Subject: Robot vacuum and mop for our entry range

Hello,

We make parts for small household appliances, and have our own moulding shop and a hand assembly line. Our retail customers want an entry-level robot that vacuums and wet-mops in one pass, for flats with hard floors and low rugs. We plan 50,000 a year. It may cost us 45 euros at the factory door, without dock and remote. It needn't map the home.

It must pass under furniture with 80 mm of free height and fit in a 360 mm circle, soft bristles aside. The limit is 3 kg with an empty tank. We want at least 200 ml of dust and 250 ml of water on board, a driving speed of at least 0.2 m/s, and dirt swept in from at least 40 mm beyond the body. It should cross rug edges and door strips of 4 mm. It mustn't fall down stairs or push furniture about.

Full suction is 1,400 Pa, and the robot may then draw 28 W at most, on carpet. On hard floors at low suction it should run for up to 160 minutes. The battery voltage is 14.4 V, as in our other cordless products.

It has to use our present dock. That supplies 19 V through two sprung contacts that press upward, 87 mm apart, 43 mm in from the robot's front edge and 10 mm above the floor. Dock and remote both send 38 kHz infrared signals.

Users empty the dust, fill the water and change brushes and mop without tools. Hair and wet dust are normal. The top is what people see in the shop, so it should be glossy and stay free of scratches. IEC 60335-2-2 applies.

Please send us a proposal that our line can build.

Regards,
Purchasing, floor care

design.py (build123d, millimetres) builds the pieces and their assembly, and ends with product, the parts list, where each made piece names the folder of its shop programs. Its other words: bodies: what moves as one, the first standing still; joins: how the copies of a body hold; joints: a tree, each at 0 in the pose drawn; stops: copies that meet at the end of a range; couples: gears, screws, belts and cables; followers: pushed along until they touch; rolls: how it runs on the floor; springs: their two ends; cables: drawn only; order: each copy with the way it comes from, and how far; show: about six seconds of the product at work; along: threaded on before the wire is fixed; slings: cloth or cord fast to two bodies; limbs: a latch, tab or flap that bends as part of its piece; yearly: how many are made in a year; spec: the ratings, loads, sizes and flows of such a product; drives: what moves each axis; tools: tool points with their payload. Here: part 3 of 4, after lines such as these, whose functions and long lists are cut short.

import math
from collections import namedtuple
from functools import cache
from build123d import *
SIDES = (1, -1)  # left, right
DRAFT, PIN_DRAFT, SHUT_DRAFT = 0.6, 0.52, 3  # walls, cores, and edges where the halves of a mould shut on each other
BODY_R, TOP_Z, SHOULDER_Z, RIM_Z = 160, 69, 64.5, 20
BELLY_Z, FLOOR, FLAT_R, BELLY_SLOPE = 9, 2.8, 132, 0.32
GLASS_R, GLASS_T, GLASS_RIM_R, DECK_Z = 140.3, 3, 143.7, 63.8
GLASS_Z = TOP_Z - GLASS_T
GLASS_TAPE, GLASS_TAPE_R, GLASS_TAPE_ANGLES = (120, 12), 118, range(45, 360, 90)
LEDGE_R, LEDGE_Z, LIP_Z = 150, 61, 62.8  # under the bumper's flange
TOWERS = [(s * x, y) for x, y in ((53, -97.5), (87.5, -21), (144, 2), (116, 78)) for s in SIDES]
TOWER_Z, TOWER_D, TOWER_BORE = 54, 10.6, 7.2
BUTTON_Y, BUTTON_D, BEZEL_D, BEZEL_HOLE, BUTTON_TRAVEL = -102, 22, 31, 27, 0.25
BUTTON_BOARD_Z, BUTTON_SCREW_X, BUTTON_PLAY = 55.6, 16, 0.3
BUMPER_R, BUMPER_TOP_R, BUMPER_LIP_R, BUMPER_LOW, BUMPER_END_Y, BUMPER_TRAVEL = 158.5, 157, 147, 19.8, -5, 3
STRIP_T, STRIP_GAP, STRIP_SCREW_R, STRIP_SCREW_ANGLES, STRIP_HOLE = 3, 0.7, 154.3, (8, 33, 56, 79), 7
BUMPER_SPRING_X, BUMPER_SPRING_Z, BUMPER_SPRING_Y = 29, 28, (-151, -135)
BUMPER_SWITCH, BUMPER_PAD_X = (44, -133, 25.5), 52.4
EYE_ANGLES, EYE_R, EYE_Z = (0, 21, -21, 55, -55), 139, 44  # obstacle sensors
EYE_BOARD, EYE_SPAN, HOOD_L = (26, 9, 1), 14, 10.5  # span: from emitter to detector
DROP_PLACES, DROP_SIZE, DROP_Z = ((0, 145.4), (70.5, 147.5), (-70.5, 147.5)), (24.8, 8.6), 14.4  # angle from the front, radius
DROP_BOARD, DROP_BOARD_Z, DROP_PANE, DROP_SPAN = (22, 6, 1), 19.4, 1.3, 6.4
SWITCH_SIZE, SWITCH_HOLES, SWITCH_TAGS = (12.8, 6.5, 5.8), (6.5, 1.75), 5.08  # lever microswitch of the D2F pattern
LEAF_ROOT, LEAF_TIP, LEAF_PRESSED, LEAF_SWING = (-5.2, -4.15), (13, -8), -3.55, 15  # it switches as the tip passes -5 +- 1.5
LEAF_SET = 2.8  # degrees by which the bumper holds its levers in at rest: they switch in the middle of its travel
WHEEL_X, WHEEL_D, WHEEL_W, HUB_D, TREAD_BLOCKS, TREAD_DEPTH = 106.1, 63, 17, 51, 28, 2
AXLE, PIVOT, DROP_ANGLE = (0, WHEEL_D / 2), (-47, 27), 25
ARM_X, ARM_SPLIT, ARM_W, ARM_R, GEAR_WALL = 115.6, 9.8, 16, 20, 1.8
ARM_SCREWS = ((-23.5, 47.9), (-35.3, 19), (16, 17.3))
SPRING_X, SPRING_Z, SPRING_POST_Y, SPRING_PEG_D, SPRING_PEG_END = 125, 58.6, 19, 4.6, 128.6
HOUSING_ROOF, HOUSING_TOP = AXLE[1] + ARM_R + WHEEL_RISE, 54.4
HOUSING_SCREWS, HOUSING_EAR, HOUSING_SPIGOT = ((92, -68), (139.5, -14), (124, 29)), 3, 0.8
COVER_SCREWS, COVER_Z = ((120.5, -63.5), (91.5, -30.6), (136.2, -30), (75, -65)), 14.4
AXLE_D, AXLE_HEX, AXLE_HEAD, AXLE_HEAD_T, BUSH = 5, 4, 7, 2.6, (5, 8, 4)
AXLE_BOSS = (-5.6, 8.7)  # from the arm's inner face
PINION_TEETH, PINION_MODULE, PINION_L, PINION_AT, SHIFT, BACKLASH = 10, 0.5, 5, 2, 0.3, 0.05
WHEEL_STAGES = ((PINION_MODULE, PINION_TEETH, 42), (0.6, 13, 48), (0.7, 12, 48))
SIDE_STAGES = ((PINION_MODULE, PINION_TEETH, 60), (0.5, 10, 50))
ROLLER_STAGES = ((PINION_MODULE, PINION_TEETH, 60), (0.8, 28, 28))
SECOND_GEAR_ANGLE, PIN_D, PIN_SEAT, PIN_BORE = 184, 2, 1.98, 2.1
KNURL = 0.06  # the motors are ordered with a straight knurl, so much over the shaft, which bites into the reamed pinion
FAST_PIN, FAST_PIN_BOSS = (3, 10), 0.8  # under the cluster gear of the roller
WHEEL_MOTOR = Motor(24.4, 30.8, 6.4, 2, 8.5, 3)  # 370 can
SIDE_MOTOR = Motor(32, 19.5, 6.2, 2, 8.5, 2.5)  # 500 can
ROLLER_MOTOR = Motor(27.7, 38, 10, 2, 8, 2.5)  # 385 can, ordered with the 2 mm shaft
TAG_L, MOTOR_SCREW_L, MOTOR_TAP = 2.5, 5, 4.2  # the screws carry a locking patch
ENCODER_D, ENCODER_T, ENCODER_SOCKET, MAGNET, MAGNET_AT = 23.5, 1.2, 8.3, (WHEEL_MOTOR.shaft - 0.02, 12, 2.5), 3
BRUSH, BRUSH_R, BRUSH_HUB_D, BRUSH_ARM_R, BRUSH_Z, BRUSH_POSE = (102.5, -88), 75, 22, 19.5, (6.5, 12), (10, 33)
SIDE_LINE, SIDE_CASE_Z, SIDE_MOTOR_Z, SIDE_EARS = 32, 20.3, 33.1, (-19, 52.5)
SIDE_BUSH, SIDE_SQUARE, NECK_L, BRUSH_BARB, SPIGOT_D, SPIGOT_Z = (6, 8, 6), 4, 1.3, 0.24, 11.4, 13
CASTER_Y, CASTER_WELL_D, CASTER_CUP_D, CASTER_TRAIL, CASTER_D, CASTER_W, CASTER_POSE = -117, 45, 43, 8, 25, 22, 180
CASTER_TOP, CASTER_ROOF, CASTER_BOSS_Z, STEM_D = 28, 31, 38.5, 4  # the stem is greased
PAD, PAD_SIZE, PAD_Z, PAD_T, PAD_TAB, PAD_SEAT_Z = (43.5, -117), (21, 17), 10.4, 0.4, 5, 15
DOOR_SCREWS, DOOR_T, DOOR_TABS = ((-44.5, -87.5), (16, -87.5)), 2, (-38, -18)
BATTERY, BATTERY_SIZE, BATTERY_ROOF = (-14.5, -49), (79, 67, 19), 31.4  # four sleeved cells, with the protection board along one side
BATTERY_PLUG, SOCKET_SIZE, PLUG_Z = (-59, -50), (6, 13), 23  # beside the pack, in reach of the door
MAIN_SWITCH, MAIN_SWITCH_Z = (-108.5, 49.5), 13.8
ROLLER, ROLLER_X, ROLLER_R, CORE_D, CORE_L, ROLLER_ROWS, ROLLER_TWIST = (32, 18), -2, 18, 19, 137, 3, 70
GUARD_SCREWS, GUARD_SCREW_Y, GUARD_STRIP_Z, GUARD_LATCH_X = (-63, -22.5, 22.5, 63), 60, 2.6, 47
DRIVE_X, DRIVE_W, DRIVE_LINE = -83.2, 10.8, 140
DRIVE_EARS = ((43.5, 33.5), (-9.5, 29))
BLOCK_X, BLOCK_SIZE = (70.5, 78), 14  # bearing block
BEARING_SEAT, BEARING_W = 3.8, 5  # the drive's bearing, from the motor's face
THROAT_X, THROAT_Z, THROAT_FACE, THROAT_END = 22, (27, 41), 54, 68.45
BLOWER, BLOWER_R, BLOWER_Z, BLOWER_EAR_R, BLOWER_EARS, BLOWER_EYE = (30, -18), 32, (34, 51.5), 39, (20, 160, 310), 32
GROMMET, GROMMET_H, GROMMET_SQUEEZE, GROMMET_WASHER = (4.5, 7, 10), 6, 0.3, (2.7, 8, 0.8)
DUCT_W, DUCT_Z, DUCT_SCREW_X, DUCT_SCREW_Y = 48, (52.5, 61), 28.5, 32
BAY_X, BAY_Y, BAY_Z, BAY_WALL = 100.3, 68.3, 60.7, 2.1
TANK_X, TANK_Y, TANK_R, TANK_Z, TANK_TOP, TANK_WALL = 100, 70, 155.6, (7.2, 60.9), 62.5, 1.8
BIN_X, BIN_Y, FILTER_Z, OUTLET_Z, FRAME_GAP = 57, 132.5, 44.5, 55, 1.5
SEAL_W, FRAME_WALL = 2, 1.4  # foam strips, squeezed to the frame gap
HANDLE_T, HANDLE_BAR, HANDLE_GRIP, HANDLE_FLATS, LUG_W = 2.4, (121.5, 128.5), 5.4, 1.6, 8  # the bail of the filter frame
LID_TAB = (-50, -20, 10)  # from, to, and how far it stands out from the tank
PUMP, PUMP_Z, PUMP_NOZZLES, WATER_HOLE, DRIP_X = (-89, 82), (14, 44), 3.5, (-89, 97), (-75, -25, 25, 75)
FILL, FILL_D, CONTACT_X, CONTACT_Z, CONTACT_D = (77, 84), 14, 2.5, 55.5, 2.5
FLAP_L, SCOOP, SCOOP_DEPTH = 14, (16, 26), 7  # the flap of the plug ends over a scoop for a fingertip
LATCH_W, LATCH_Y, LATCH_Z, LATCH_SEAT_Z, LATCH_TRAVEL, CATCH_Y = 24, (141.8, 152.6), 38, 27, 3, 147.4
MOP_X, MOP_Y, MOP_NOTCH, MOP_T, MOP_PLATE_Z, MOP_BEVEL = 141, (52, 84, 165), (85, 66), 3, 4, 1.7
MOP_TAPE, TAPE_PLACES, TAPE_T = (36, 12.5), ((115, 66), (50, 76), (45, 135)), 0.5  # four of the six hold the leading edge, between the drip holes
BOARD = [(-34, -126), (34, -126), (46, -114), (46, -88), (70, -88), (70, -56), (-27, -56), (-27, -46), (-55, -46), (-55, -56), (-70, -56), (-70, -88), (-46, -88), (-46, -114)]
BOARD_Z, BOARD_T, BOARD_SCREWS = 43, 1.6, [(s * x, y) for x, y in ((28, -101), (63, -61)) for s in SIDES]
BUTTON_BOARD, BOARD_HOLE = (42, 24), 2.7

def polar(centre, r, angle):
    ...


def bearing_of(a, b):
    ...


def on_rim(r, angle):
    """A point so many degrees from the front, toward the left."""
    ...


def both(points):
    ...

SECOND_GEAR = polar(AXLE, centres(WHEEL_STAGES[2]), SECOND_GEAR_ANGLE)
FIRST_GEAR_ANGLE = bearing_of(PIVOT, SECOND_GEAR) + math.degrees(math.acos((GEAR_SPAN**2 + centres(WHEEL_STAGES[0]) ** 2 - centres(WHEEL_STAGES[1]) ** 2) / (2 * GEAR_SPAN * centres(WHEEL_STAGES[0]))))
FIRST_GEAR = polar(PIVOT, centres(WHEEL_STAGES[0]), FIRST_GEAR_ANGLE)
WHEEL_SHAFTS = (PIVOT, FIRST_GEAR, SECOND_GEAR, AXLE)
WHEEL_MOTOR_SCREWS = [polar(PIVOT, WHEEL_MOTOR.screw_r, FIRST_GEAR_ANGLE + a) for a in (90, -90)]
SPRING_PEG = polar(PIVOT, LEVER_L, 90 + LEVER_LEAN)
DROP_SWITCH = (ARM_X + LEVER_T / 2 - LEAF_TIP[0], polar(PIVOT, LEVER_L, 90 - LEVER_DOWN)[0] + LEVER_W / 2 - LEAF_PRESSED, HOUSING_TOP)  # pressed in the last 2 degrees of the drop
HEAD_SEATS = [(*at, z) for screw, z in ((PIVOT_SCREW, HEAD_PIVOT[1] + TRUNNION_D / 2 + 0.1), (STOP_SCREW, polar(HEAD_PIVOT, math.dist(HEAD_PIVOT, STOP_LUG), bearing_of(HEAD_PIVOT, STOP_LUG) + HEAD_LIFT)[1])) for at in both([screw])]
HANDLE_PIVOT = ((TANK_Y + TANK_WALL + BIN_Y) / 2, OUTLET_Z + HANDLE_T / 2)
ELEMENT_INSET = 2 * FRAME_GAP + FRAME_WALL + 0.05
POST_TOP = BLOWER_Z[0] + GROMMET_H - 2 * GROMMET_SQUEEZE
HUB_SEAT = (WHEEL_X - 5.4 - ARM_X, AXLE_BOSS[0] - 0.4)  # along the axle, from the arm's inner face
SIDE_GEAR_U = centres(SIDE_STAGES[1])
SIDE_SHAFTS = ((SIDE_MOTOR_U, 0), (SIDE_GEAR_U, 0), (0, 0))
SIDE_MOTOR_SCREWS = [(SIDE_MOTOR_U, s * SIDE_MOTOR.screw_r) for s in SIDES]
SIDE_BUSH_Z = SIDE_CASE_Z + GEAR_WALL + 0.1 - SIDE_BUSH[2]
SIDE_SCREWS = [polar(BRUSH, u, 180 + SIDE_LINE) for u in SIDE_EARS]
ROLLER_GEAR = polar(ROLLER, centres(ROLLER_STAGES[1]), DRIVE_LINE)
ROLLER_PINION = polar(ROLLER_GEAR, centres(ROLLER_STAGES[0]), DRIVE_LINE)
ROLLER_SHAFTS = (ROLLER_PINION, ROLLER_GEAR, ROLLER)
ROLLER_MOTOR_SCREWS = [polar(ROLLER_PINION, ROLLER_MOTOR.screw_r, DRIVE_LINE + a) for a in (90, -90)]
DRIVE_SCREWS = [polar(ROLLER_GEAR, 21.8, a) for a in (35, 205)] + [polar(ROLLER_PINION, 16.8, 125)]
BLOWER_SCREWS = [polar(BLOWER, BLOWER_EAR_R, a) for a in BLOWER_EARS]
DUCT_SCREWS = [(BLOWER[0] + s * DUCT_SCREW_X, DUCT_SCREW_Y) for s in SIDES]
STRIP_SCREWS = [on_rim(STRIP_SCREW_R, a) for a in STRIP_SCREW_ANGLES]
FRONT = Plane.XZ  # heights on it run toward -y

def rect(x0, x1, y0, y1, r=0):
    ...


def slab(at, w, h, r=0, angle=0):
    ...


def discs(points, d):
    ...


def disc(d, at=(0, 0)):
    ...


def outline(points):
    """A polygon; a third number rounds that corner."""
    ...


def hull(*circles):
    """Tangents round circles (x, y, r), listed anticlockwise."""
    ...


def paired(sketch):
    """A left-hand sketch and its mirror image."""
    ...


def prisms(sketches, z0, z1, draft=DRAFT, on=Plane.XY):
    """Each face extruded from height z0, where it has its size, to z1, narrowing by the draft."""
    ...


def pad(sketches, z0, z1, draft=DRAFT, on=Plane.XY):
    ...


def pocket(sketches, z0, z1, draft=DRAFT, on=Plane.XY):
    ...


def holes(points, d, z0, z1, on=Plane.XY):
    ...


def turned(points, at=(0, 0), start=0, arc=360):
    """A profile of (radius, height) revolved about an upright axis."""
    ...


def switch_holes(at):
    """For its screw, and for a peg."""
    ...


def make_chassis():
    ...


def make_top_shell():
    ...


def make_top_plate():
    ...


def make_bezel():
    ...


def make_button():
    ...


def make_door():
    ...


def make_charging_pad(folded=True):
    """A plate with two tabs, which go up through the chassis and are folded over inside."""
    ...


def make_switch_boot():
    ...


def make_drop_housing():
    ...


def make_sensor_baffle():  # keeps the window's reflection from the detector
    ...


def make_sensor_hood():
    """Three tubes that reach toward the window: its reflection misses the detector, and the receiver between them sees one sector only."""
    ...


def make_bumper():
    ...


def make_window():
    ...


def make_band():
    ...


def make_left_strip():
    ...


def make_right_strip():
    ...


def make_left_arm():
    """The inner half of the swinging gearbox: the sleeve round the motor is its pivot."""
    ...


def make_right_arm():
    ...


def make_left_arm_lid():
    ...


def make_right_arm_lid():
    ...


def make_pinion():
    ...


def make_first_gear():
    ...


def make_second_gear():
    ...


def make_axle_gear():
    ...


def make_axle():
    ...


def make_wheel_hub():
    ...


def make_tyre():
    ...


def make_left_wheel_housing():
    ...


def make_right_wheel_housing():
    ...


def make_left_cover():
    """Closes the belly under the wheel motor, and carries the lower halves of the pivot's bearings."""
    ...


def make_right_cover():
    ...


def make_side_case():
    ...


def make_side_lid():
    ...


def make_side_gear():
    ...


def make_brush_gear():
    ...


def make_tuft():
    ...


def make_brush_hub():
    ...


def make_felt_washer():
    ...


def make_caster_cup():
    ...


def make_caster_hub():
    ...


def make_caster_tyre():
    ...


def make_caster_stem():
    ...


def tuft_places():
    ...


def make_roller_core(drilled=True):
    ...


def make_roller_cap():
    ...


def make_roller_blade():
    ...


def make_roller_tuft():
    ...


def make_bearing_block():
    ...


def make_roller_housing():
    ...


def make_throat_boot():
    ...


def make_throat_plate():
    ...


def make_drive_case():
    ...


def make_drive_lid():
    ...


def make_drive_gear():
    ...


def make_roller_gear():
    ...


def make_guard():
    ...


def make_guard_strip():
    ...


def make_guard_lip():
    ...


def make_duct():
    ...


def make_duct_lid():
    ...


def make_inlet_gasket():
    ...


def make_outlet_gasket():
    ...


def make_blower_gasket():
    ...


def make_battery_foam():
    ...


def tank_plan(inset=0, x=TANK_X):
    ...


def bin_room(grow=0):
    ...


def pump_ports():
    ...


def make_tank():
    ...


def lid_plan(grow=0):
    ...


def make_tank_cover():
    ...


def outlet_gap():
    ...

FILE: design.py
def make_tank_lid():
    low = TANK_Z[1]
    with BuildPart() as lid:
        pad(lid_plan() + rect(*LID_TAB[:2], TANK_Y - LID_TAB[2], TANK_Y + 5, 4), low, TANK_TOP, 0)
        pad(bin_room(-FRAME_GAP) - bin_room(-FRAME_GAP - FRAME_WALL) - outlet_gap() - slab((0, HANDLE_PIVOT[0]), 2 * BIN_X, LUG_W + 1), low, OUTLET_Z)  # carries the seal and stands on the filter frame
        pad([slab((x, y), 1.4, 14) for x in (-30, 0) for y in (TANK_Y + 18, BIN_Y - 20)] + [slab((30, BIN_Y - 20), 1.4, 14)], low, OUTLET_Z)  # hold the filters down
    return lid.part


def handle_holes(reach=0):
    return [prisms(disc(HANDLE_T + 0.3, HANDLE_PIVOT), s * (BIN_X - FRAME_GAP - FRAME_WALL - 0.05), s * (BIN_X + reach), 0, Plane.YZ)[0] for s in SIDES]


def make_filter_frame():
    high, middle = OUTLET_Z, HANDLE_PIVOT[0]
    with BuildPart() as frame:
        pad(bin_room(-FRAME_GAP), high, FILTER_Z)
        pocket(bin_room(-FRAME_GAP - FRAME_WALL), high, FILTER_Z + FRAME_WALL)
        pocket([slab((i * 26.6, middle + j * 17.8), 24.6, 15.8, 1.5) for i in (-1.5, -0.5, 0.5, 1.5) for j in (-1, 0, 1)], FILTER_Z, FILTER_Z + FRAME_WALL, 0)
        pad(paired(slab((BIN_X - FRAME_GAP - FRAME_WALL / 2, middle), FRAME_WALL, LUG_W)), high, high + 5)
        add(handle_holes(), mode=Mode.SUBTRACT)
        pocket(slab((0, middle), 2 * BIN_X, HANDLE_FLATS - 0.08), HANDLE_PIVOT[1], high + 5, 0)
    return frame.part


def make_filter_handle():
    """A bail that lies on the filter; its flatted pins click down into the lugs of the frame, and can't leave them once it is raised."""
    (y, z), out = HANDLE_PIVOT, BIN_X - FRAME_GAP - FRAME_WALL - 0.5
    plan = outline([(-out, y), (out, y), (out, HANDLE_BAR[1], 4), (-out, HANDLE_BAR[1], 4)]) - rect(3 - out, out - 3, y - 10, HANDLE_BAR[0], 3)
    with BuildPart() as handle:
        pad(plan, z - HANDLE_T / 2, z + HANDLE_T / 2, 0)
        pad(rect(-15, 15, HANDLE_BAR[0], HANDLE_BAR[0] + 1.8), z + HANDLE_T / 2, OUTLET_Z + HANDLE_GRIP, 0)
        for s in SIDES:
            pad(disc(HANDLE_T, HANDLE_PIVOT) & slab(HANDLE_PIVOT, HANDLE_FLATS, 4), s * (out - 3), s * (BIN_X - FRAME_GAP), 0, Plane.YZ)
    return handle.part


def seal_strip(inset):
    return bin_room(SEAL_W - inset) - bin_room(-inset)


def make_filter_seal():
    with BuildPart() as seal:
        pad(seal_strip(FRAME_GAP + 0.02), 0, 2, 0)
    return seal.part


def make_lid_seal():
    with BuildPart() as seal:
        pad(seal_strip(FRAME_GAP + 0.02) - outlet_gap(), 0, 3, 0)
    return seal.part


def make_element_seal():
    with BuildPart() as seal:
        pad(seal_strip(ELEMENT_INSET), 0, 3, 0)
    return seal.part


def filter_layer(thickness, inset=FRAME_GAP + 1.55):
    with BuildPart() as layer:
        pad(bin_room(-inset), 0, thickness, 0)
    return layer.part


def make_mesh_filter():
    return filter_layer(0.5)


def make_sponge_filter():
    return filter_layer(3)


def make_pleated_filter():
    high, pleats = OUTLET_Z - FILTER_Z - 4.9, 26
    pitch = 2 * (BIN_X - 7) / pleats
    with BuildPart() as media:
        add(filter_layer(high, ELEMENT_INSET))
        for z, shift in ((high, 0.5), (0, 1)):
            notches = [outline([(x - 1.6, z), (x + 1.6, z), (x, abs(z - high + 0.8))]) for x in (7 - BIN_X + (k + shift) * pitch for k in range(pleats - (shift == 1)))]
            pocket(notches, -TANK_Y - 7.8, 6 - BIN_Y, 0, FRONT)
    return media.part


def make_inlet_flap():
    with BuildPart() as flap:
        pad(rect(-THROAT_X - 2, THROAT_X + 2, -3, THROAT_Z[1] - THROAT_Z[0] + 3, 1.5), 0, 0.5, 0)
    return flap.part


def make_fill_plug():
    with BuildPart() as plug:
        pad(hull((0, 0, FILL_D / 2 + 2), (0, FLAP_L, 6)), 0, 1.2, 0)
        add(turned([(FILL_D / 2 - 1.8, 0), (FILL_D / 2 + 0.2, 0), (FILL_D / 2 + 0.15, -3.5), (FILL_D / 2 - 0.4, -4.5), (FILL_D / 2 - 1.7, -4.5)]))
        pocket(disc(1.5), 0, 1.2, 22)  # a pinhole lets air in as the pump draws water, and is too fine to drip
    return plug.part


def make_latch():
    top = TANK_Z[1]
    face = rect(-LATCH_W / 2, LATCH_W / 2, LATCH_Z, top, 1)
    with BuildPart() as latch:
        pad(face, -CATCH_Y, -LATCH_Y[0], on=FRONT)
        pad(face, -CATCH_Y, -LATCH_Y[1], on=FRONT)
        pocket(rect(-9.7, 9.7, LATCH_Z + 2.4, top - 2.4, 1.5), -LATCH_Y[1], -LATCH_Y[0] - 2, on=FRONT)
        pad(outline([(CATCH_Y, top - 1), (CATCH_Y, LIP_Z + 2.4), (CATCH_Y - 0.8, LIP_Z + 2.4), (CATCH_Y - 4, LIP_Z - 0.5), (CATCH_Y - 4, top - 1)]), -8, 8, 0, Plane.YZ)
        pad(disc(4.4, (0, CATCH_Y)), LATCH_Z + 1, LATCH_Z - 3, 0)
    return latch.part


# Mop


def mop_plan(inset=0):
    front, corner, rear = MOP_Y
    x, (notch_x, notch_y) = MOP_X, MOP_NOTCH
    edge = [(x, corner), (x, front), (notch_x + 7, front), (notch_x - 2, notch_y)]
    with BuildSketch() as plan:
        with BuildLine():
            Polyline(*edge, *[(-u, v) for u, v in edge[::-1]])
            ThreePointArc((-x, corner), (0, rear), (x, corner))
        make_face()
        for at, r in zip(edge, (12, 13, 11, 2)):
            fillet([plan.vertices().sort_by_distance((s * at[0], at[1], 0))[0] for s in SIDES], r)
        if inset:
            offset(amount=-inset)
    return plan.sketch


def make_mop_plate():
    low, top = MOP_PLATE_Z, TANK_Z[0]
    inlet, outlet = pump_ports()
    feed = lambda r: hull((*inlet, r), (*WATER_HOLE, r))
    drip = lambda r: hull((*outlet, r), (DRIP_X[-1], outlet[1], r))
    with BuildPart() as plate:
        pad(mop_plan(0.6), low + 2.2, low + MOP_BEVEL, 0)
        pad(mop_plan(0.6), low + MOP_BEVEL, low, 50)  # its bevel and that of the binding ride up a sill
        pad(tank_plan(-0.7) - tank_plan(0.45), low + 2.2, top + 1, 0)  # locates the tank for welding
        pad([tank_plan(0.3) - tank_plan(2.2), feed(3), drip(3), rect(-85, 85, 110, 111.6)], low + 2.2, top, 0)
        pocket([feed(1.4), drip(1.4)], top, low + 1.6, 0)  # water ways, closed by the tank's floor
        holes([(x, outlet[1]) for x in DRIP_X], 1.5, low, top)
        holes(TOWERS[-2:], TOWER_BORE + 1, low, top)  # for the screwdriver
    return plate.part


def make_mop_pad():
    with BuildPart() as cloth:
        pad(mop_plan(3.5), 0, MOP_T, 0)
    return cloth.part


def make_mop_binding():
    with BuildPart() as binding:
        pad(mop_plan() - mop_plan(3.5), 0, MOP_T + 0.6, 0)
        chamfer(binding.faces().sort_by(Axis.Z)[0].outer_wire().edges(), 2.4)
    return binding.part


def make_tape(length, width):
    with BuildPart() as tape:
        pad(slab((0, 0), length, width), 0, TAPE_T, 0)
    return tape.part


# Circuit boards, bare


def make_main_board():
    with BuildPart() as board:
        pad(outline([(*p, 1.5) for p in BOARD]), 0, BOARD_T, 0)
        holes(BOARD_SCREWS, BOARD_HOLE, 0, BOARD_T)
    return board.part


def make_button_board():
    with BuildPart() as board:
        pad(slab((0, 0), *BUTTON_BOARD, 1.5), 0, BOARD_T, 0)
        holes(both([(BUTTON_SCREW_X, 0)]), BOARD_HOLE, 0, BOARD_T)
    return board.part


def make_sensor_board():
    with BuildPart() as board:
        pad(slab((0, 0), *DROP_BOARD[:2]), 0, DROP_BOARD[2], 0)
    return board.part


def make_obstacle_board():
    with BuildPart() as board:
        pad(slab((0, 0), *EYE_BOARD[:2]), 0, EYE_BOARD[2], 0)
    return board.part


def motor_tags(d):
    return both([(d / 2 - 3.5, 0)])


def make_encoder_board():
    with BuildPart() as board:
        pad(disc(ENCODER_D) & slab((0, 0), ENCODER_D + 1, ENCODER_D - 0.6), 0, ENCODER_T, 0)
        holes([(0, 0)], BOARD_HOLE, 0, ENCODER_T)
        holes(motor_tags(WHEEL_MOTOR.d), 2, 0, ENCODER_T)
    return board.part


# Bought parts


def make_screw(d, length, tapping=True):
    """A cross-recessed pan head: ISO 7049 for plastics, or ISO 7045."""
    head, high = (1.9 * d, 0.83 * d) if tapping else (min(2 * d, 5.6), 0.8 * d)
    tip = [(0.1 * d, -length), (d / 2, 0.8 * d - length)] if tapping else [(0.38 * d, -length), (d / 2, 0.12 * d - length)]
    with BuildPart() as screw:
        add(turned([(0, -length), *tip, (d / 2, 0), (head / 2, 0), (head / 2, 0.55 * high), (0.33 * head, high), (0, high)]))
        pocket([slab((0, 0), 1.1 * d, 0.25 * d), slab((0, 0), 0.25 * d, 1.1 * d)], high, 0.4 * high, 0)
    return screw.part


def make_pin(d, length):
    with BuildPart() as pin:
        pad(disc(d), 0, length, 0)
        chamfer(pin.edges().filter_by(GeomType.CIRCLE), 0.1 * d)
    return pin.part


def make_knurled_pin(d, length):
    with BuildPart() as pin:
        add(make_pin(d + 0.005, length))
        pad([slab(polar((0, 0), d / 2 - 0.08, a), 0.2, 0.3, 0, a) for a in range(0, 360, 30)], 2, 9, 0)
    return pin.part


def make_ring(bore, outside, length):
    with BuildPart() as ring:
        pad(disc(outside) - disc(bore), 0, length, 0)
    return ring.part


def make_clip():
    with BuildPart() as clip:
        pad(disc(7) - disc(3.2) - rect(-1.35, 1.35, 0, 4), 0, 0.6, 0)
    return clip.part


def make_motor(can):
    with BuildPart() as motor:
        pad(disc(can.d), 0, -can.length, 0)
        fillet(motor.edges().filter_by(GeomType.CIRCLE), 0.6)
        pad(disc(can.nose), 0, 1.6, 0)
        pad([slab(at, 0.6, 1.8) for at in motor_tags(can.d)], -can.length, -can.length - TAG_L, 0)
        holes([(0, 0)], can.shaft + 0.06, 2, -can.length)
        holes([(0, s * can.screw_r) for s in SIDES], can.screw, 0, -MOTOR_TAP)
    return motor.part


def make_motor_shaft(can, tail=0.5):
    with BuildPart() as shaft:
        pad(disc(can.shaft), PINION_AT + PINION_L + 0.3, -can.length - tail, 0)
        pad(disc(can.shaft + KNURL), PINION_AT + 0.2, PINION_AT + PINION_L - 0.3, 0)
    return shaft.part


def make_microswitch():
    with BuildPart() as switch:
        pad(slab((0, 0), *SWITCH_SIZE[:2]), 0, SWITCH_SIZE[2], 0)
        pad([rect(x - 0.45, x + 0.45, 3, 6) for x in (-SWITCH_TAGS, 0, SWITCH_TAGS)], 2.6, 3.2, 0)
        for z in (0, SWITCH_SIZE[2] - 1):  # the lever's hinge
            pad(slab(LEAF_ROOT, 2.4, 2), z, z + 1, 0)
        holes([LEAF_ROOT], 0.85, 0, SWITCH_SIZE[2])
        holes(switch_holes((0, 0)), 2.1, 0, SWITCH_SIZE[2])
    return switch.part


def make_switch_lever():
    (u, v), (x, y), t = LEAF_ROOT, LEAF_TIP, 0.3
    with BuildPart() as lever:
        pad(outline([(u - 1.1, -SWITCH_SIZE[1] / 2), (u - 0.1, v - t / 2), (x, y), (x, y + t), (u, v + t / 2), (u - 0.7, -SWITCH_SIZE[1] / 2)]), 1.1, 4.7, 0)
        pad(disc(0.8, LEAF_ROOT), 0, SWITCH_SIZE[2], 0)
    return lever.part


def make_tact_switch():
    with BuildPart() as switch:
        pad(slab((0, 0), 6, 6), 0, 3.4, 0)
        holes([(0, 0)], 3.6, 3.4, 2 - BUTTON_TRAVEL)
    return switch.part


def make_tact_plunger():
    with BuildPart() as plunger:
        pad(disc(3.5), 2, 4.3, 0)
    return plunger.part


def make_rocker_switch():
    with BuildPart() as switch:
        pad(slab((0, 0), 21, 15), 0, 2, 0)
        pad(slab((0, 0), 19, 12.7), 0, -11, 0)
        pad([slab((s * 3.5, 0), 0.8, 4.8) for s in SIDES], -11, -17.1, 0)
        pad(outline([(-8.3, 2), (8.3, 2), (8.3, 5.1), (0, 3.2), (-8.3, 3)]), -5, 5, 0, FRONT)
    return switch.part

def make_battery():
    w, length, high = BATTERY_SIZE
    cell = 18.5
    with BuildPart() as pack:
        pad(slab((0, high / 2), w, high, 5), -length / 2, length / 2, 0, FRONT)
        pocket([disc(3, ((k + 2) * cell - w / 2, z)) for k in (-1, 0, 1) for z in (-1, high + 1)], -length / 2, length / 2, 0, FRONT)  # the sleeve sinks in between the cells
    return pack.part


def make_battery_socket():
    """Snaps into a 2 mm wall, whose upper face is z = 0."""
    w, length = SOCKET_SIZE
    with BuildPart() as socket:
        pad(slab((0, 0), w + 1.6, length + 1.6), 0, 1.5, 0)
        pad(slab((0, 0), w, length), 0, -7.5, 0)
        pad(paired(outline([(length / 2, -2.05), (length / 2 + 0.6, -2.05), (length / 2, -4.5)])), -1.5, 1.5, 0, Plane.YZ)
        pocket(slab((0, 0), w - 1.6, length - 1.6), -7.5, -1.5, 0)
    return socket.part


def make_battery_plug():
    with BuildPart() as plug:
        pad(slab((0, 0), SOCKET_SIZE[0] - 1.58, SOCKET_SIZE[1] - 1.58), 0, BATTERY_ROOF + 0.5 - PLUG_Z, 0)
    return plug.part


def make_blower():
    high = BLOWER_Z[1] - BLOWER_Z[0]
    scroll = lambda t: disc(2 * (BLOWER_R - t)) + rect(-38 - 2 * t, 0, t - BLOWER_R, -12 - t)
    with BuildPart() as blower:
        pad(scroll(0), 0, high, 0)
        pad([hull((*polar((0, 0), BLOWER_EAR_R, a), 6), (*polar((0, 0), 28, a), 6)) for a in BLOWER_EARS], 2 - GROMMET_SQUEEZE, 4 - GROMMET_SQUEEZE, 0)
        pocket(scroll(1.4), 2, high - 1.4, 0)
        pad(disc(18), 2, 7, 0)  # stator
        holes([(0, 0)], 3.06, 1, 7)
        holes([(0, 0)], BLOWER_EYE, high - 2, high)
        holes([polar((0, 0), BLOWER_EAR_R, a) for a in BLOWER_EARS], GROMMET[1], 0, 5)
    return blower.part


def make_impeller():
    with BuildPart() as impeller:
        add(turned([(0, 1.2), (1.5, 1.2), (1.5, 7.3), (9.6, 7.3), (9.6, 4), (28, 4), (28, 5), (11, 5), (10.5, 8.5), (0, 11)]))
        pad([slab(polar((0, 0), 20, a), 17, 0.9, 0, a + 42) & disc(55.6) for a in range(0, 360, 40)], 5, 14.4, 0)
        pad(disc(56) - disc(BLOWER_EYE), 14.4, 15.3, 0)
    return impeller.part


def make_grommet():
    bore, waist, rim = (d / 2 for d in GROMMET)
    with BuildPart() as grommet:
        add(turned([(bore, 0), (rim, 0), (rim, 2), (waist, 2), (waist, 4), (rim, 4), (rim, GROMMET_H), (bore, GROMMET_H)]))
    return grommet.part


def make_pump():
    with BuildPart() as pump:
        pad(slab((0, 0), 13, 15, 3), 0, 14, 0)
        pad(disc(12) & slab((0, 0), 10, 14), 14, PUMP_Z[1] - PUMP_Z[0], 0)
        pad(discs([(0, s * PUMP_NOZZLES) for s in SIDES], 3), 0, -4.5, 0)
        holes([(0, s * PUMP_NOZZLES) for s in SIDES], 1.8, -4.5, 4)
        holes([(0, 0)], 10, 2, 5)  # the room under the diaphragm
    return pump.part


def make_contact_block():
    with BuildPart() as block:
        pad(slab((0, 0), 10, 5), 0, -3, 0)
        holes(both([(CONTACT_X, 0)]), CONTACT_D, 0, -3)
    return block.part


def make_contact(reach):
    with BuildPart() as contact:
        pad(disc(CONTACT_D), reach, -4, 0)
    return contact.part


# Placing

DOWN = Rot(180, 0, 0)
ROLLER_POSE = 283
LID_INSIDE = BELLY_Z + DOOR_T
SPRING_FROM, SPRING_TO = SPRING_PEG[0] + SPRING_PEG_D / 2 + 0.05, SPRING_POST_Y - SPRING_PEG_D / 2
WHEEL_SPRING = dict(wire=0.7, outer=7, active_coils=33, free_length=30, fitted_length=round(SPRING_TO - SPRING_FROM, 2), ends="hooks")  # with its weight the wheel presses 8.5 N and the roller 1.4 N, which leaves the mop 1.2 N with an empty tank and 4.2 N with a full one
BUMPER_SPRING = dict(wire=0.45, outer=6, active_coils=8, free_length=19, fitted_length=BUMPER_SPRING_Y[1] - BUMPER_SPRING_Y[0], ends="closed")
LATCH_SPRING = dict(wire=0.5, outer=6.2, active_coils=6, free_length=15, fitted_length=LATCH_Z - LATCH_SEAT_Z, ends="closed")


def coil(spring):
    return make_ring(spring["outer"] - 2 * spring["wire"], spring["outer"], spring["fitted_length"])


def make_wheel_spring():
    return coil(WHEEL_SPRING)


def make_bumper_spring():
    return coil(BUMPER_SPRING)


def make_latch_spring():
    return coil(LATCH_SPRING)


def meshed(stages, shafts):
    """How far each shaft of a train is turned so that its teeth lie in the gaps of the last."""
    turns = [0]
    for (_, small, big), a, b in zip(stages, shafts, shafts[1:]):
        line = bearing_of(a, b)
        turns.append((line + 180 + 180 / big - (turns[-1] - line) * small / big) % (360 / big))
    return turns


def crosswise(x, at, way, turn=0):
    """Stands a piece on a shaft that runs along x, through (y, z)."""
    return Plane((x, *at), x_dir=(0, *polar((0, 0), 1, turn)), z_dir=(way, 0, 0)).location


def in_arm(side, at, depth=0, turn=0):
    return crosswise(side * (ARM_X + depth), at, side, turn)


def motor_turn(side):
    """Both encoder sockets look up and forward."""
    return FIRST_GEAR_ANGLE + 90 - 90 * side


def on_encoder(side):
    return in_arm(side, PIVOT, -WHEEL_MOTOR.length, motor_turn(side)) * DOWN


def in_drive(at, depth=0, turn=0):
    return crosswise(DRIVE_X - depth, at, -1, turn)


def side_case(side):
    return Pos(side * BRUSH[0], BRUSH[1]) * Rot(0, 0, side * (SIDE_LINE - 90) - 90)


def in_side(side, at, depth=0, turn=0):
    return side_case(side) * Pos(*at, SIDE_MOTOR_Z - depth) * Rot(0, 0, turn) * DOWN


def brush(side):
    return side_case(side) * Rot(0, 0, side_turns(side)[2])


def side_turns(side):
    """The side drive's shafts, turned from the brush's pose back to the motor."""
    turns = [BRUSH_POSE[side < 0] - side * (SIDE_LINE - 90) + 90]
    for _, small, big in SIDE_STAGES[::-1]:
        turns.insert(0, 180 + 180 / small - turns[0] * big / small)
    return turns


def on_roller(along=0, turn=0, way=1):
    return crosswise(ROLLER_X + along, ROLLER, way, ROLLER_TURNS[2] + turn)


def eye(angle):
    return Rot(0, 0, angle) * Pos(0, 1 - EYE_R, EYE_Z) * Rot(90, 0, 0)


def round_rim(angle, r, z):
    return Pos(*on_rim(r, angle), z) * Rot(0, 0, angle)


def lever_switch(side, at):
    """A microswitch whose lever lies in front and reaches outward."""
    return Pos(side * at[0], at[1], at[2] + SWITCH_SIZE[2] * (side < 0)) * Rot(0, 180 * (side < 0), 0)


def held_in(angle):
    return Pos(*LEAF_ROOT) * Rot(0, 0, angle) * Pos(*LEAF_ROOT).inverse()


def facing(x, y, z):
    return Pos(x, y, z) * Rot(-90, 0, 0)


WHEEL_TURNS = meshed(WHEEL_STAGES, WHEEL_SHAFTS)
ROLLER_TURNS = meshed(ROLLER_STAGES, ROLLER_SHAFTS)
CASTER = Pos(0, CASTER_Y) * Rot(0, 0, CASTER_POSE)
CASTER_AXLE = CASTER * Pos(CASTER_TRAIL, 0, CASTER_D / 2) * Rot(90, 0, 0)

if __name__ == "__main__":
    screw, long_screw, big_screw, switch_screw = make_screw(2.2, 6.5), make_screw(2.2, 9.5), make_screw(2.9, 9.5), make_screw(2, 10)
    pinion, clip, sensor_board, contact_block = make_pinion(), make_clip(), make_sensor_board(), make_contact_block()
    charging_pad, drop_housing, tuft, blade, bristles, cap, grommet, tape = make_charging_pad(), make_drop_housing(), make_tuft(), make_roller_blade(), make_roller_tuft(), make_roller_cap(), make_grommet(), make_tape(*MOP_TAPE)
    first_gear, second_gear, axle_gear, axle, hub, tyre = make_first_gear(), make_second_gear(), make_axle_gear(), make_axle(), make_wheel_hub(), make_tyre()
    case, case_lid, side_gear, brush_gear, brush_hub = make_side_case(), make_side_lid(), make_side_gear(), make_brush_gear(), make_brush_hub()
    assembly = Compound(children=[
        Location() * make_chassis(),  # Chassis-1
        Location() * make_top_shell(),  # Top shell-1
        *[Pos(*at, TOWER_Z - 2) * DOWN * big_screw for at in TOWERS],  # Shell screw
        *[round_rim(a, GLASS_TAPE_R, GLASS_Z - TAPE_T + 0.1) * make_tape(*GLASS_TAPE) for a in GLASS_TAPE_ANGLES],  # Foam tape
        Pos(0, 0, GLASS_Z) * make_top_plate(),  # Top plate-1
        Pos(0, BUTTON_Y, TOP_Z) * make_bezel(),  # Bezel-1
        Pos(0, BUTTON_Y, DECK_Z - BUTTON_PLAY) * make_button(),  # Button-1
        Pos(0, BUTTON_Y, BUTTON_BOARD_Z) * make_button_board(),  # Button board-1
        Pos(0, BUTTON_Y, BUTTON_BOARD_Z + BOARD_T) * make_tact_switch(),  # Tact switch-1
        Pos(0, BUTTON_Y, BUTTON_BOARD_Z + BOARD_T) * make_tact_plunger(),  # Tact plunger-1
        *[Pos(s * BUTTON_SCREW_X, BUTTON_Y, BUTTON_BOARD_Z) * DOWN * screw for s in SIDES],  # Button board screw
        Pos(0, 0, BOARD_Z) * make_main_board(),  # Main board-1
        *[Pos(*at, BOARD_Z + BOARD_T) * screw for at in BOARD_SCREWS],  # Board screw
        *[eye(a) * make_obstacle_board() for a in EYE_ANGLES],  # Obstacle sensor board
        *[eye(a) * Pos(0, 0, EYE_BOARD[2]) * make_sensor_hood() for a in EYE_ANGLES],  # Sensor hood
        *[round_rim(a, r, DROP_Z) * drop_housing for a, r in DROP_PLACES],  # Drop sensor window
        *[round_rim(a, r, DROP_Z + DROP_PANE) * make_sensor_baffle() for a, r in DROP_PLACES],  # Sensor baffle
        *[round_rim(a, r, DROP_BOARD_Z + DROP_BOARD[2]) * DOWN * sensor_board for a, r in DROP_PLACES],  # Drop sensor board
        *[Pos(*at, PAD_Z) * charging_pad for at in both([PAD])],  # Charging pad
        Pos(*MAIN_SWITCH, MAIN_SWITCH_Z) * DOWN * make_rocker_switch(),  # Main switch-1
        Pos(*MAIN_SWITCH, MAIN_SWITCH_Z) * DOWN * make_switch_boot(),  # Switch boot-1
        Pos(*BATTERY, LID_INSIDE) * make_battery(),  # Battery-1
        Pos(*BATTERY_PLUG, BATTERY_ROOF + 2) * make_battery_socket(),  # Battery socket-1
        Pos(*BATTERY_PLUG, PLUG_Z) * make_battery_plug(),  # Battery plug-1
        Pos(*BATTERY, BATTERY_ROOF - 2) * make_battery_foam(),  # Battery foam-1
        Location() * make_door(),  # Battery door-1
        *[Pos(*at, 11.4) * DOWN * screw for at in DOOR_SCREWS],  # Door screw
        Location() * make_bumper(),  # Bumper-1
        Location() * make_window(),  # Window-1
        Location() * make_band(),  # Bumper band-1
        Location() * make_left_strip(),  # Left strip-1
        Location() * make_right_strip(),  # Right strip-1
        *[Pos(*at, BUMPER_LOW - STRIP_T + 1.6) * DOWN * screw for at in both(STRIP_SCREWS)],  # Strip screw
        *[facing(s * BUMPER_SPRING_X, BUMPER_SPRING_Y[0], BUMPER_SPRING_Z) * make_bumper_spring() for s in SIDES],  # Bumper spring
        *[lever_switch(s, BUMPER_SWITCH) * make_microswitch() for s in SIDES],  # Bumper switch
        *[lever_switch(s, BUMPER_SWITCH) * held_in(LEAF_SET) * make_switch_lever() for s in SIDES],  # Bumper switch lever
        *[Pos(*at, BUMPER_SWITCH[2] + SWITCH_SIZE[2]) * switch_screw for at in both(switch_holes(BUMPER_SWITCH)[:1])],  # Bumper switch screw
        Location() * make_left_arm(),  # Left arm-1
        Location() * make_right_arm(),  # Right arm-1
        Location() * make_left_arm_lid(),  # Left arm lid-1
        Location() * make_right_arm_lid(),  # Right arm lid-1
        *[in_arm(s, at, ARM_SPLIT + 1.6) * screw for s in SIDES for at in ARM_SCREWS],  # Arm screw
        *[in_arm(s, PIVOT, 0, motor_turn(s)) * make_motor(WHEEL_MOTOR) for s in SIDES],  # Wheel motor
        *[in_arm(s, PIVOT) * make_motor_shaft(WHEEL_MOTOR, MAGNET_AT + MAGNET[2] + 0.3) for s in SIDES],  # Wheel motor shaft
        *[on_encoder(s) * make_encoder_board() for s in SIDES],  # Encoder board
        *[on_encoder(s) * Pos(0, 0, MAGNET_AT) * make_ring(*MAGNET) for s in SIDES],  # Encoder magnet
        *[in_arm(s, at, GEAR_WALL) * make_screw(WHEEL_MOTOR.screw, MOTOR_SCREW_L, False) for s in SIDES for at in WHEEL_MOTOR_SCREWS],  # Wheel motor screw
        *[in_arm(s, PIVOT, PINION_AT) * pinion for s in SIDES],  # Wheel pinion
        *[in_arm(s, at, 0.9) * make_pin(PIN_D, 14) for s in SIDES for at in (FIRST_GEAR, SECOND_GEAR)],  # Wheel gear pin
        *[in_arm(s, FIRST_GEAR, 0, WHEEL_TURNS[1]) * first_gear for s in SIDES],  # First gear
        *[in_arm(s, SECOND_GEAR, 0, WHEEL_TURNS[2]) * second_gear for s in SIDES],  # Second gear
        *[in_arm(s, AXLE, 0, WHEEL_TURNS[3]) * axle_gear for s in SIDES],  # Axle gear
        *[in_arm(s, AXLE, 0, WHEEL_TURNS[3]) * axle for s in SIDES],  # Axle
        *[in_arm(s, AXLE, depth) * make_ring(*BUSH) for s in SIDES for depth in (AXLE_BOSS[0] - 0.2, AXLE_BOSS[1] + 0.2 - BUSH[2])],  # Axle bush
        *[in_arm(s, AXLE, WHEEL_X - ARM_X, WHEEL_TURNS[3]) * hub for s in SIDES],  # Wheel hub
        *[in_arm(s, AXLE, WHEEL_X - ARM_X, WHEEL_TURNS[3]) * tyre for s in SIDES],  # Tyre
        *[in_arm(s, AXLE, HUB_SEAT[0] - 0.72) * clip for s in SIDES],  # Axle clip
        Location() * make_left_wheel_housing(),  # Left wheel housing-1
        Location() * make_right_wheel_housing(),  # Right wheel housing-1
        *[Pos(*at, PIVOT[1] + HOUSING_EAR) * big_screw for at in both(HOUSING_SCREWS)],  # Housing screw
        Location() * make_left_cover(),  # Left cover-1
        Location() * make_right_cover(),  # Right cover-1
        *[Pos(*at, COVER_Z - 1.3) * DOWN * screw for at in both(COVER_SCREWS)],  # Cover screw
        *[facing(s * SPRING_X, SPRING_FROM, SPRING_Z) * make_wheel_spring() for s in SIDES],  # Wheel spring
        *[crosswise(s * SPRING_PEG_END, SPRING_PEG, s) * make_ring(2.7, 6, 0.5) for s in SIDES],  # Spring washer
        *[crosswise(s * (SPRING_PEG_END + 0.5), SPRING_PEG, s) * screw for s in SIDES],  # Spring screw
        *[lever_switch(s, DROP_SWITCH) * make_microswitch() for s in SIDES],  # Wheel switch
        *[lever_switch(s, DROP_SWITCH) * make_switch_lever() for s in SIDES],  # Wheel switch lever
        *[Pos(*at, HOUSING_TOP + SWITCH_SIZE[2]) * switch_screw for at in both(switch_holes(DROP_SWITCH)[:1])],  # Wheel switch screw
        *[side_case(s) * case for s in SIDES],  # Side gear case
        *[Pos(*at, SIDE_BUSH_Z) * make_ring(*SIDE_BUSH) for at in both([BRUSH])],  # Brush bush
        *[side_case(s) * case_lid for s in SIDES],  # Side gear lid
        *[Pos(*at, SIDE_MOTOR_Z) * long_screw for at in both(SIDE_SCREWS)],  # Side case screw
        *[in_side(s, SIDE_SHAFTS[0]) * make_motor(SIDE_MOTOR) for s in SIDES],  # Side motor
        *[in_side(s, SIDE_SHAFTS[0]) * make_motor_shaft(SIDE_MOTOR) for s in SIDES],  # Side motor shaft
        *[in_side(s, at, GEAR_WALL) * make_screw(SIDE_MOTOR.screw, MOTOR_SCREW_L, False) for s in SIDES for at in SIDE_MOTOR_SCREWS],  # Side motor screw
        *[in_side(s, SIDE_SHAFTS[0], PINION_AT, side_turns(s)[0]) * pinion for s in SIDES],  # Side pinion
        *[side_case(s) * Pos(SIDE_GEAR_U, 0, SIDE_CASE_Z - 1.2) * make_pin(PIN_D, 12) for s in SIDES],  # Side gear pin
        *[in_side(s, SIDE_SHAFTS[1], 0, side_turns(s)[1]) * side_gear for s in SIDES],  # Side gear
        *[in_side(s, SIDE_SHAFTS[2], 0, side_turns(s)[2]) * brush_gear for s in SIDES],  # Brush gear
        *[Pos(*at, BRUSH_Z[1]) * make_felt_washer() for at in both([BRUSH])],  # Felt washer
        *[brush(s) * brush_hub for s in SIDES],  # Brush hub
        *[brush(s) * Rot(0, 0, a) * tuft for s in SIDES for a in (0, 120, 240)],  # Bristle tuft
        CASTER * make_caster_cup(),  # Caster cup-1
        CASTER * make_caster_stem(),  # Caster stem-1
        CASTER * Pos(0, 0, CASTER_BOSS_Z + 0.22) * clip,  # Caster clip-1
        CASTER_AXLE * make_caster_hub(),  # Caster hub-1
        CASTER_AXLE * make_caster_tyre(),  # Caster tyre-1
        CASTER_AXLE * Pos(0, 0, -16) * make_pin(3, 32),  # Caster pin-1
        Location() * make_roller_housing(),  # Roller housing-1
        *[Pos(*at) * make_ring(*GROMMET_WASHER) for at in HEAD_SEATS],  # Head washer
        *[Pos(*at) * Pos(0, 0, GROMMET_WASHER[2]) * screw for at in HEAD_SEATS],  # Head screw
        Location() * make_throat_boot(),  # Throat boot-1
        Location() * make_throat_plate(),  # Throat plate-1
        Location() * make_drive_case(),  # Roller gear case-1
        Location() * make_drive_lid(),  # Roller gear lid-1
        *[in_drive(at, DRIVE_W - GEAR_WALL - 0.4) * screw for at in DRIVE_SCREWS],  # Roller lid screw
        *[in_drive(at, GEAR_WALL) * screw for at in DRIVE_EARS],  # Roller case screw
        in_drive(ROLLER_PINION, 0, DRIVE_LINE) * make_motor(ROLLER_MOTOR),  # Roller motor-1
        in_drive(ROLLER_PINION) * make_motor_shaft(ROLLER_MOTOR),  # Roller motor shaft-1
        *[in_drive(at, GEAR_WALL) * make_screw(ROLLER_MOTOR.screw, MOTOR_SCREW_L, False) for at in ROLLER_MOTOR_SCREWS],  # Roller motor screw
        in_drive(ROLLER_PINION, PINION_AT) * pinion,  # Roller pinion-1
        in_drive(ROLLER_GEAR) * make_pin(*FAST_PIN),  # Roller gear pin-1
        in_drive(ROLLER_GEAR, 0, ROLLER_TURNS[1]) * make_drive_gear(),  # Roller cluster gear-1
        in_drive(ROLLER, 0, ROLLER_TURNS[2]) * make_roller_gear(),  # Roller output gear-1
        in_drive(ROLLER, -BEARING_SEAT) * make_ring(11.2, 16, BEARING_W),  # Drive bearing outer-1
        in_drive(ROLLER, -BEARING_SEAT) * make_ring(8, 11.1, BEARING_W),  # Drive bearing inner-1
        on_roller(0, ROLLER_POSE) * make_roller_core(),  # Roller core-1
        *[on_roller(s * CORE_L / 2, 0, s) * cap for s in SIDES],  # Roller cap
        *[on_roller(0, ROLLER_POSE + k * 360 / ROLLER_ROWS) * blade for k in range(ROLLER_ROWS)],  # Roller blade
        *[on_roller(0, ROLLER_POSE) * place * bristles for place in tuft_places()],  # Roller tuft
        on_roller(CORE_L / 2 - 10.5) * make_knurled_pin(3, 20),  # Roller pin-1
        crosswise(BLOCK_X[0] + 1.5, ROLLER, 1) * make_ring(5.3, 10, 4),  # Idle bearing outer-1
        crosswise(BLOCK_X[0] + 1.5, ROLLER, 1) * make_ring(3, 5.2, 4),  # Idle bearing inner-1
        crosswise(BLOCK_X[0], ROLLER, 1) * make_bearing_block(),  # Bearing block-1
        Location() * make_guard(),  # Roller guard-1
        Location() * make_guard_strip(),  # Guard strip-1
        Location() * make_guard_lip(),  # Guard lip-1
        *[Pos(x, GUARD_SCREW_Y, GUARD_STRIP_Z + 1.8) * DOWN * screw for x in GUARD_SCREWS],  # Guard screw
        Pos(*BLOWER, BLOWER_Z[0]) * make_blower(),  # Blower-1
        Pos(*BLOWER, BLOWER_Z[0]) * make_impeller(),  # Blower impeller-1
        *[Pos(*at, BLOWER_Z[0] - GROMMET_SQUEEZE) * grommet for at in BLOWER_SCREWS],  # Grommet
        *[Pos(*at, POST_TOP) * make_ring(*GROMMET_WASHER) for at in BLOWER_SCREWS],  # Blower washer
        *[Pos(*at, POST_TOP + GROMMET_WASHER[2]) * screw for at in BLOWER_SCREWS],  # Blower screw
        Pos(*BLOWER, BLOWER_Z[1]) * make_blower_gasket(),  # Blower gasket-1
        Location() * make_duct(),  # Air duct-1
        Location() * make_duct_lid(),  # Duct lid-1
        *[Pos(*at, DUCT_Z[0]) * DOWN * screw for at in DUCT_SCREWS],  # Duct screw
        facing(0, THROAT_END, sum(THROAT_Z) / 2) * make_inlet_gasket(),  # Inlet gasket-1
        facing(BLOWER[0], BAY_Y - 0.1, OUTLET_Z + 2.6) * make_outlet_gasket(),  # Outlet gasket-1
        facing(PUMP[0], BAY_Y, CONTACT_Z) * contact_block,  # Spring contact block-1
        *[facing(PUMP[0] + s * CONTACT_X, BAY_Y, CONTACT_Z) * make_contact(TANK_Y - BAY_Y) for s in SIDES],  # Spring contact
        Location() * make_tank(),  # Tank-1
        Location() * make_tank_cover(),  # Tank cover-1
        Location() * make_tank_lid(),  # Tank lid-1
        Location() * make_filter_frame(),  # Filter frame-1
        Location() * make_filter_handle(),  # Filter handle-1
        Pos(0, 0, OUTLET_Z - 2.3) * make_filter_seal(),  # Filter seal-1
        Pos(0, 0, TANK_Z[1] - 3.1) * make_lid_seal(),  # Lid seal-1
        Pos(0, 0, FILTER_Z + 5.5) * make_element_seal(),  # Element seal-1
        Pos(0, 0, FILTER_Z + 1.4) * make_mesh_filter(),  # Mesh filter-1
        Pos(0, 0, FILTER_Z + 1.9) * make_sponge_filter(),  # Sponge filter-1
        Pos(0, 0, FILTER_Z + 4.9) * make_pleated_filter(),  # Pleated filter-1

        Pos(0, TANK_Y + TANK_WALL + 0.2, THROAT_Z[1]) * Rot(DRAFT - 90, 0, 0) * make_inlet_flap(),  # Inlet flap-1
        Pos(*FILL, TANK_TOP - 1.3) * make_fill_plug(),  # Fill plug-1
        Location() * make_latch(),  # Tank latch-1
        Pos(0, CATCH_Y, LATCH_SEAT_Z) * make_latch_spring(),  # Latch spring-1
        Pos(*PUMP, PUMP_Z[0]) * make_pump(),  # Pump-1
        *[Pos(*at, TANK_Z[0] + TANK_WALL) * make_ring(2.8, 5, 5) for at in pump_ports()],  # Pump tube
        Pos(PUMP[0], TANK_Y, CONTACT_Z) * Rot(90, 0, 0) * contact_block,  # Tank contact block-1
        *[Pos(PUMP[0] + s * CONTACT_X, TANK_Y, CONTACT_Z) * Rot(90, 0, 0) * make_contact(0) for s in SIDES],  # Tank contact
        Location() * make_mop_plate(),  # Mop plate-1
        *[Pos(*at, MOP_T + TAPE_T) * tape for at in both(TAPE_PLACES)],  # Hook tape
        *[Pos(*at, MOP_T) * tape for at in both(TAPE_PLACES)],  # Loop tape
        Location() * make_mop_pad(),  # Mop pad-1
        Location() * make_mop_binding(),  # Mop binding-1
    ])

# The product

BLACK, GREY, ORANGE, SMOKE = "#1c1c1f plastic", "#45434c plastic", "#f2531f plastic", "clear"


def made(folder, material, finish, **more):
    return {"folder": folder, "material": material, "finish": finish, **more}


def bought(name, material, finish, grams, **more):
    return {"bought": name, "material": material, "finish": finish, "grams": grams, **more}


def motor(piece, can, name, grams):
    tapped = [{"male": False, "d": can.screw, "pitch": {2.5: 0.45, 3: 0.5}[can.screw], "from": [0, s * can.screw_r, 0], "to": [0, s * can.screw_r, -MOTOR_TAP]} for s in SIDES]
    return {piece: bought(name, "steel", "zinc steel", grams - 2, threads=tapped), f"{piece} shaft": {"bought": name, "material": "steel", "finish": "steel"},
            f"{piece} screw": {"bought": f"ISO7045 M{can.screw}x{MOTOR_SCREW_L}"}}


def some(piece, numbers):
    return [f"{piece}-{n}" for n in (range(1, numbers + 1) if isinstance(numbers, int) else numbers)]


def share(piece, n, each=1):
    """The copies that belong to the left (1) or the right (2) side."""
    return some(piece, range((n - 1) * each + 1, n * each + 1))


def put(copies, way=None, travel=40, **more):
    return {"put": [copies] if isinstance(copies, str) else copies, **({"from": way, "travel": travel} if way else {}), **more}


def group(name, *steps):
    return {"group": name, "steps": list(steps)}


def hinge(name, on, moves, at, axis, **more):
    return {"name": name, "type": "hinge", "on": on, "moves": moves, "at": list(at), "axis": list(axis), **more}


def slide(name, on, moves, at, axis, travel, **more):
    return {"name": name, "type": "slide", "on": on, "moves": moves, "at": list(at), "axis": list(axis), "range": [0, travel], **more}


def geared(joints, stages, pairs):
    """Couples from the driven joint, listed last, back to the motor."""
    return [{"follows": joints[k], "drive": joints[k + 1], "ratio": -stage[2] / stage[1], "between": list(pairs[k])} for k, stage in enumerate(stages)][::-1]


UP, BELOW, AHEAD, BEHIND, LEFT, RIGHT = [0, 0, 1], [0, 0, -1], [0, -1, 0], [0, 1, 0], [1, 0, 0], [-1, 0, 0]
HANDS = ((1, 1, "left", "Left"), (2, -1, "right", "Right"))
SMALL_SCREWS = ("Button board", "Board", "Door", "Strip", "Arm", "Cover", "Spring", "Head", "Roller lid", "Roller case", "Guard", "Blower", "Duct")
MICROSWITCH = "lever microswitch 30 V 0.1 A, 12.8 x 5.8"
BLOWER_NAME = "brushless blower motor with impeller and scroll, 14.4 V 12 W, 15000 rpm, 1400 Pa, with driver, speed signal and PWM speed input; at low suction 3 W at most, 9000 rpm, 500 Pa"
TAPE_NAME = "hook and loop tape 12.5 x 36"
TANK_OUT, LID_OFF = 100, 40

pieces = {
    "Chassis": made("chassis", "ABS", BLACK),
    "Top shell": made("top_shell", "ABS", GREY),
    "Top plate": bought("toughened glass disc 281 x 3, back-printed, drilled 28", "glass", "#f6f7fd paint", 460),
    "Foam tape": bought("double-sided acrylic foam tape 12 x 120 x 0.5", "foam", "dark grey foam", 0.5),
    "Bezel": made("bezel", "ABS", "#23282e plastic"),
    "Button": made("button", "PC", "#d5d9e0 plastic"),
    "Button board": made("button_board", "FR4", "green plastic"),
    "Tact switch": bought("tact switch 6 x 6 x 4.3, 12 V 50 mA", "PA6", "black plastic", 0.2),
    "Tact plunger": bought("tact switch 6 x 6 x 4.3, 12 V 50 mA", "PA6", "black plastic", 0.05),
    "Main board": made("main_board", "FR4", "green plastic"),
    "Obstacle sensor board": made("obstacle_board", "FR4", "green plastic"),
    "Sensor hood": made("sensor_hood", "ABS", BLACK),
    "Drop sensor board": made("sensor_board", "FR4", "green plastic"),
    "Drop sensor window": made("drop_housing", "PC", "#0b090b plastic"),
    "Sensor baffle": made("sensor_baffle", "foam", "black foam"),
    "Charging pad": made("charging_pad", "steel DC01", "nickel", set=True),
    "Main switch": {"bought": "SWITCH rocker", "finish": "red plastic"},
    "Switch boot": made("switch_boot", "silicone", "clear"),
    "Battery": bought("lithium-ion battery pack 14.4 V 2.5 Ah, 4 x 18650, with protection board and thermistor", "PVC", "#1f6fd0 plastic", 205),
    **{f"Battery {half}": bought(f"three-pole keyed {half} 7 A, 3.96 pitch, with friction lock", "PA6", "white plastic", 0.7) for half in ("socket", "plug")},
    "Battery foam": made("battery_foam", "foam", "dark grey foam"),
    "Battery door": made("battery_door", "ABS", BLACK),
    "Bumper": made("bumper", "ABS", GREY),
    "Window": made("window", "PC", "#060506 plastic"),
    "Bumper band": made("bumper_band", "rubber NR", "#4a4850 rubber"),
    "Bumper spring": made("bumper_spring", "spring steel", "steel"),
    **{f"{use} switch": bought(MICROSWITCH, "PBT", "black plastic", 0.7) for use in ("Bumper", "Wheel")},
    **{f"{use} switch lever": bought(MICROSWITCH, "stainless spring steel 301", "steel", 0.15) for use in ("Bumper", "Wheel")},
    **{f"{Hand} {piece}": made(f"{hand}_{piece.replace(' ', '_')}", material, finish) for _, _, hand, Hand in HANDS
       for piece, material, finish in (("strip", "ABS", GREY), ("arm", "PA6-GF30", BLACK), ("arm lid", "PA6-GF30", BLACK), ("wheel housing", "ABS", BLACK), ("cover", "ABS", BLACK))},
    **motor("Wheel motor", WHEEL_MOTOR, "brushed DC motor 370, 12 V 2.3 W, 4.5 mN m at 4900 rpm, double shaft knurled 2.06 at its front end, with suppression capacitors", 55),
    "Encoder board": made("encoder_board", "FR4", "green plastic"),
    "Encoder magnet": bought("plastic-bonded ferrite disc 12 x 2.5, 8 poles, bore 2", "PA6", "dark grey plastic", 1),
    **motor("Side motor", SIDE_MOTOR, "brushed DC motor 500, 12 V 0.8 W, 1.6 mN m at 4500 rpm, shaft knurled 2.06, with suppression capacitors", 46),
    **motor("Roller motor", ROLLER_MOTOR, "brushed DC motor 385, 12 V 6 W, 8 mN m at 7500 rpm, shaft knurled 2.06, with suppression capacitors", 78),
    **{f"{use} pinion": made("pinion", "brass C360", "brass") for use in ("Wheel", "Side", "Roller")},
    "Wheel gear pin": {"bought": "ISO2338 2x14"},
    "Side gear pin": {"bought": "ISO2338 2x12"},
    "Roller gear pin": {"bought": "ISO2338 3x10"},
    "Roller pin": bought("knurled pin 3 x 20, ground at its plain end", "stainless steel 303", "steel", 1.1),
    "Caster pin": {"bought": "ISO2338 3x32", "material": "stainless steel 303"},
    "First gear": made("first_gear", "acetal (POM)", "white plastic"),
    "Second gear": made("second_gear", "PA6", "#e4dcc4 plastic"),
    "Axle gear": made("axle_gear", "acetal (POM)", "white plastic"),
    "Axle": made("axle", "cold-heading steel C10C", "steel"),
    "Axle bush": bought("sintered bronze bush 5 x 8 x 4, oiled", "sintered bronze", "bronze", 0.8),
    **{f"{use} clip": {"bought": "DIN6799 3.2"} for use in ("Axle", "Caster")},
    "Wheel hub": made("wheel_hub", "ABS", BLACK),
    "Tyre": made("tyre", "rubber NR", "#7d878c rubber"),
    "Wheel spring": made("wheel_spring", "spring steel", "steel"),
    "Side gear case": made("side_gear_case", "ABS", BLACK),
    "Brush bush": bought("sintered bronze bush 6 x 8 x 6, oiled", "sintered bronze", "bronze", 0.9),
    "Side gear lid": made("side_gear_lid", "ABS", BLACK),
    "Side gear": made("side_gear", "PA6", "#e4dcc4 plastic"),
    "Brush gear": made("brush_gear", "acetal (POM)", "white plastic"),
    "Felt washer": made("felt_washer", "felt", "dark grey felt"),
    "Brush hub": made("brush_hub", "PP", ORANGE),
    "Bristle tuft": bought("tuft of 0.2 nylon filament, 62 long", "PA6", "#7c8083 plastic", 0.5, flexible=True),
    "Caster cup": made("caster_cup", "acetal (POM)", BLACK),
    "Caster stem": made("caster_stem", "cold-heading steel C10C", "steel"),
    "Caster hub": made("caster_hub", "PA6", "white plastic"),
    "Caster tyre": made("caster_tyre", "rubber NR", "#f2531f rubber"),
    "Roller housing": made("roller_housing", "ABS", BLACK),
    "Roller gear case": made("roller_gear_case", "ABS", BLACK),
    "Roller gear lid": made("roller_gear_lid", "PA6-GF30", BLACK),
    "Roller cluster gear": made("roller_cluster_gear", "PA6", "#e4dcc4 plastic"),
    "Roller output gear": made("roller_output_gear", "acetal (POM)", BLACK),
    **{f"Drive bearing {ring}": {"bought": "BEARING 688"} for ring in ("outer", "inner")},
    **{f"Idle bearing {ring}": {"bought": "BEARING 623"} for ring in ("outer", "inner")},
    "Roller core": made("roller_core", "ABS", "#ee3f2c plastic"),
    "Roller cap": made("roller_cap", "ABS", BLACK),
    "Roller blade": made("roller_blade", "rubber NR", "#2f2c2e rubber"),
    "Roller tuft": bought("stapled tuft of 0.15 nylon filament, 10.5 long", "PA6", "#0e0e0e plastic", 0.05),
    "Throat boot": made("throat_boot", "rubber NR", "black rubber"),
    "Throat plate": made("throat_plate", "ABS", BLACK),
    "Bearing block": made("bearing_block", "acetal (POM)", BLACK),
    "Roller guard": made("roller_guard", "ABS", "#28282c plastic"),
    "Guard strip": made("guard_strip", "ABS", "#28282c plastic"),
    "Guard lip": made("guard_lip", "rubber NR", "#3b3b40 rubber"),
    "Blower": bought(BLOWER_NAME, "PBT", "black plastic", 85),
    "Blower impeller": bought(BLOWER_NAME, "PBT", "grey plastic", 25),
    "Grommet": bought("rubber grommet 4.5 x 7 x 10, for 2 mm", "rubber", "black rubber", 0.3),
    "Air duct": made("air_duct", "ABS", BLACK),
    "Duct lid": made("duct_lid", "ABS", BLACK),
    **{f"{use} gasket": made(f"{use.lower()}_gasket", "foam", "dark grey foam") for use in ("Blower", "Inlet", "Outlet")},
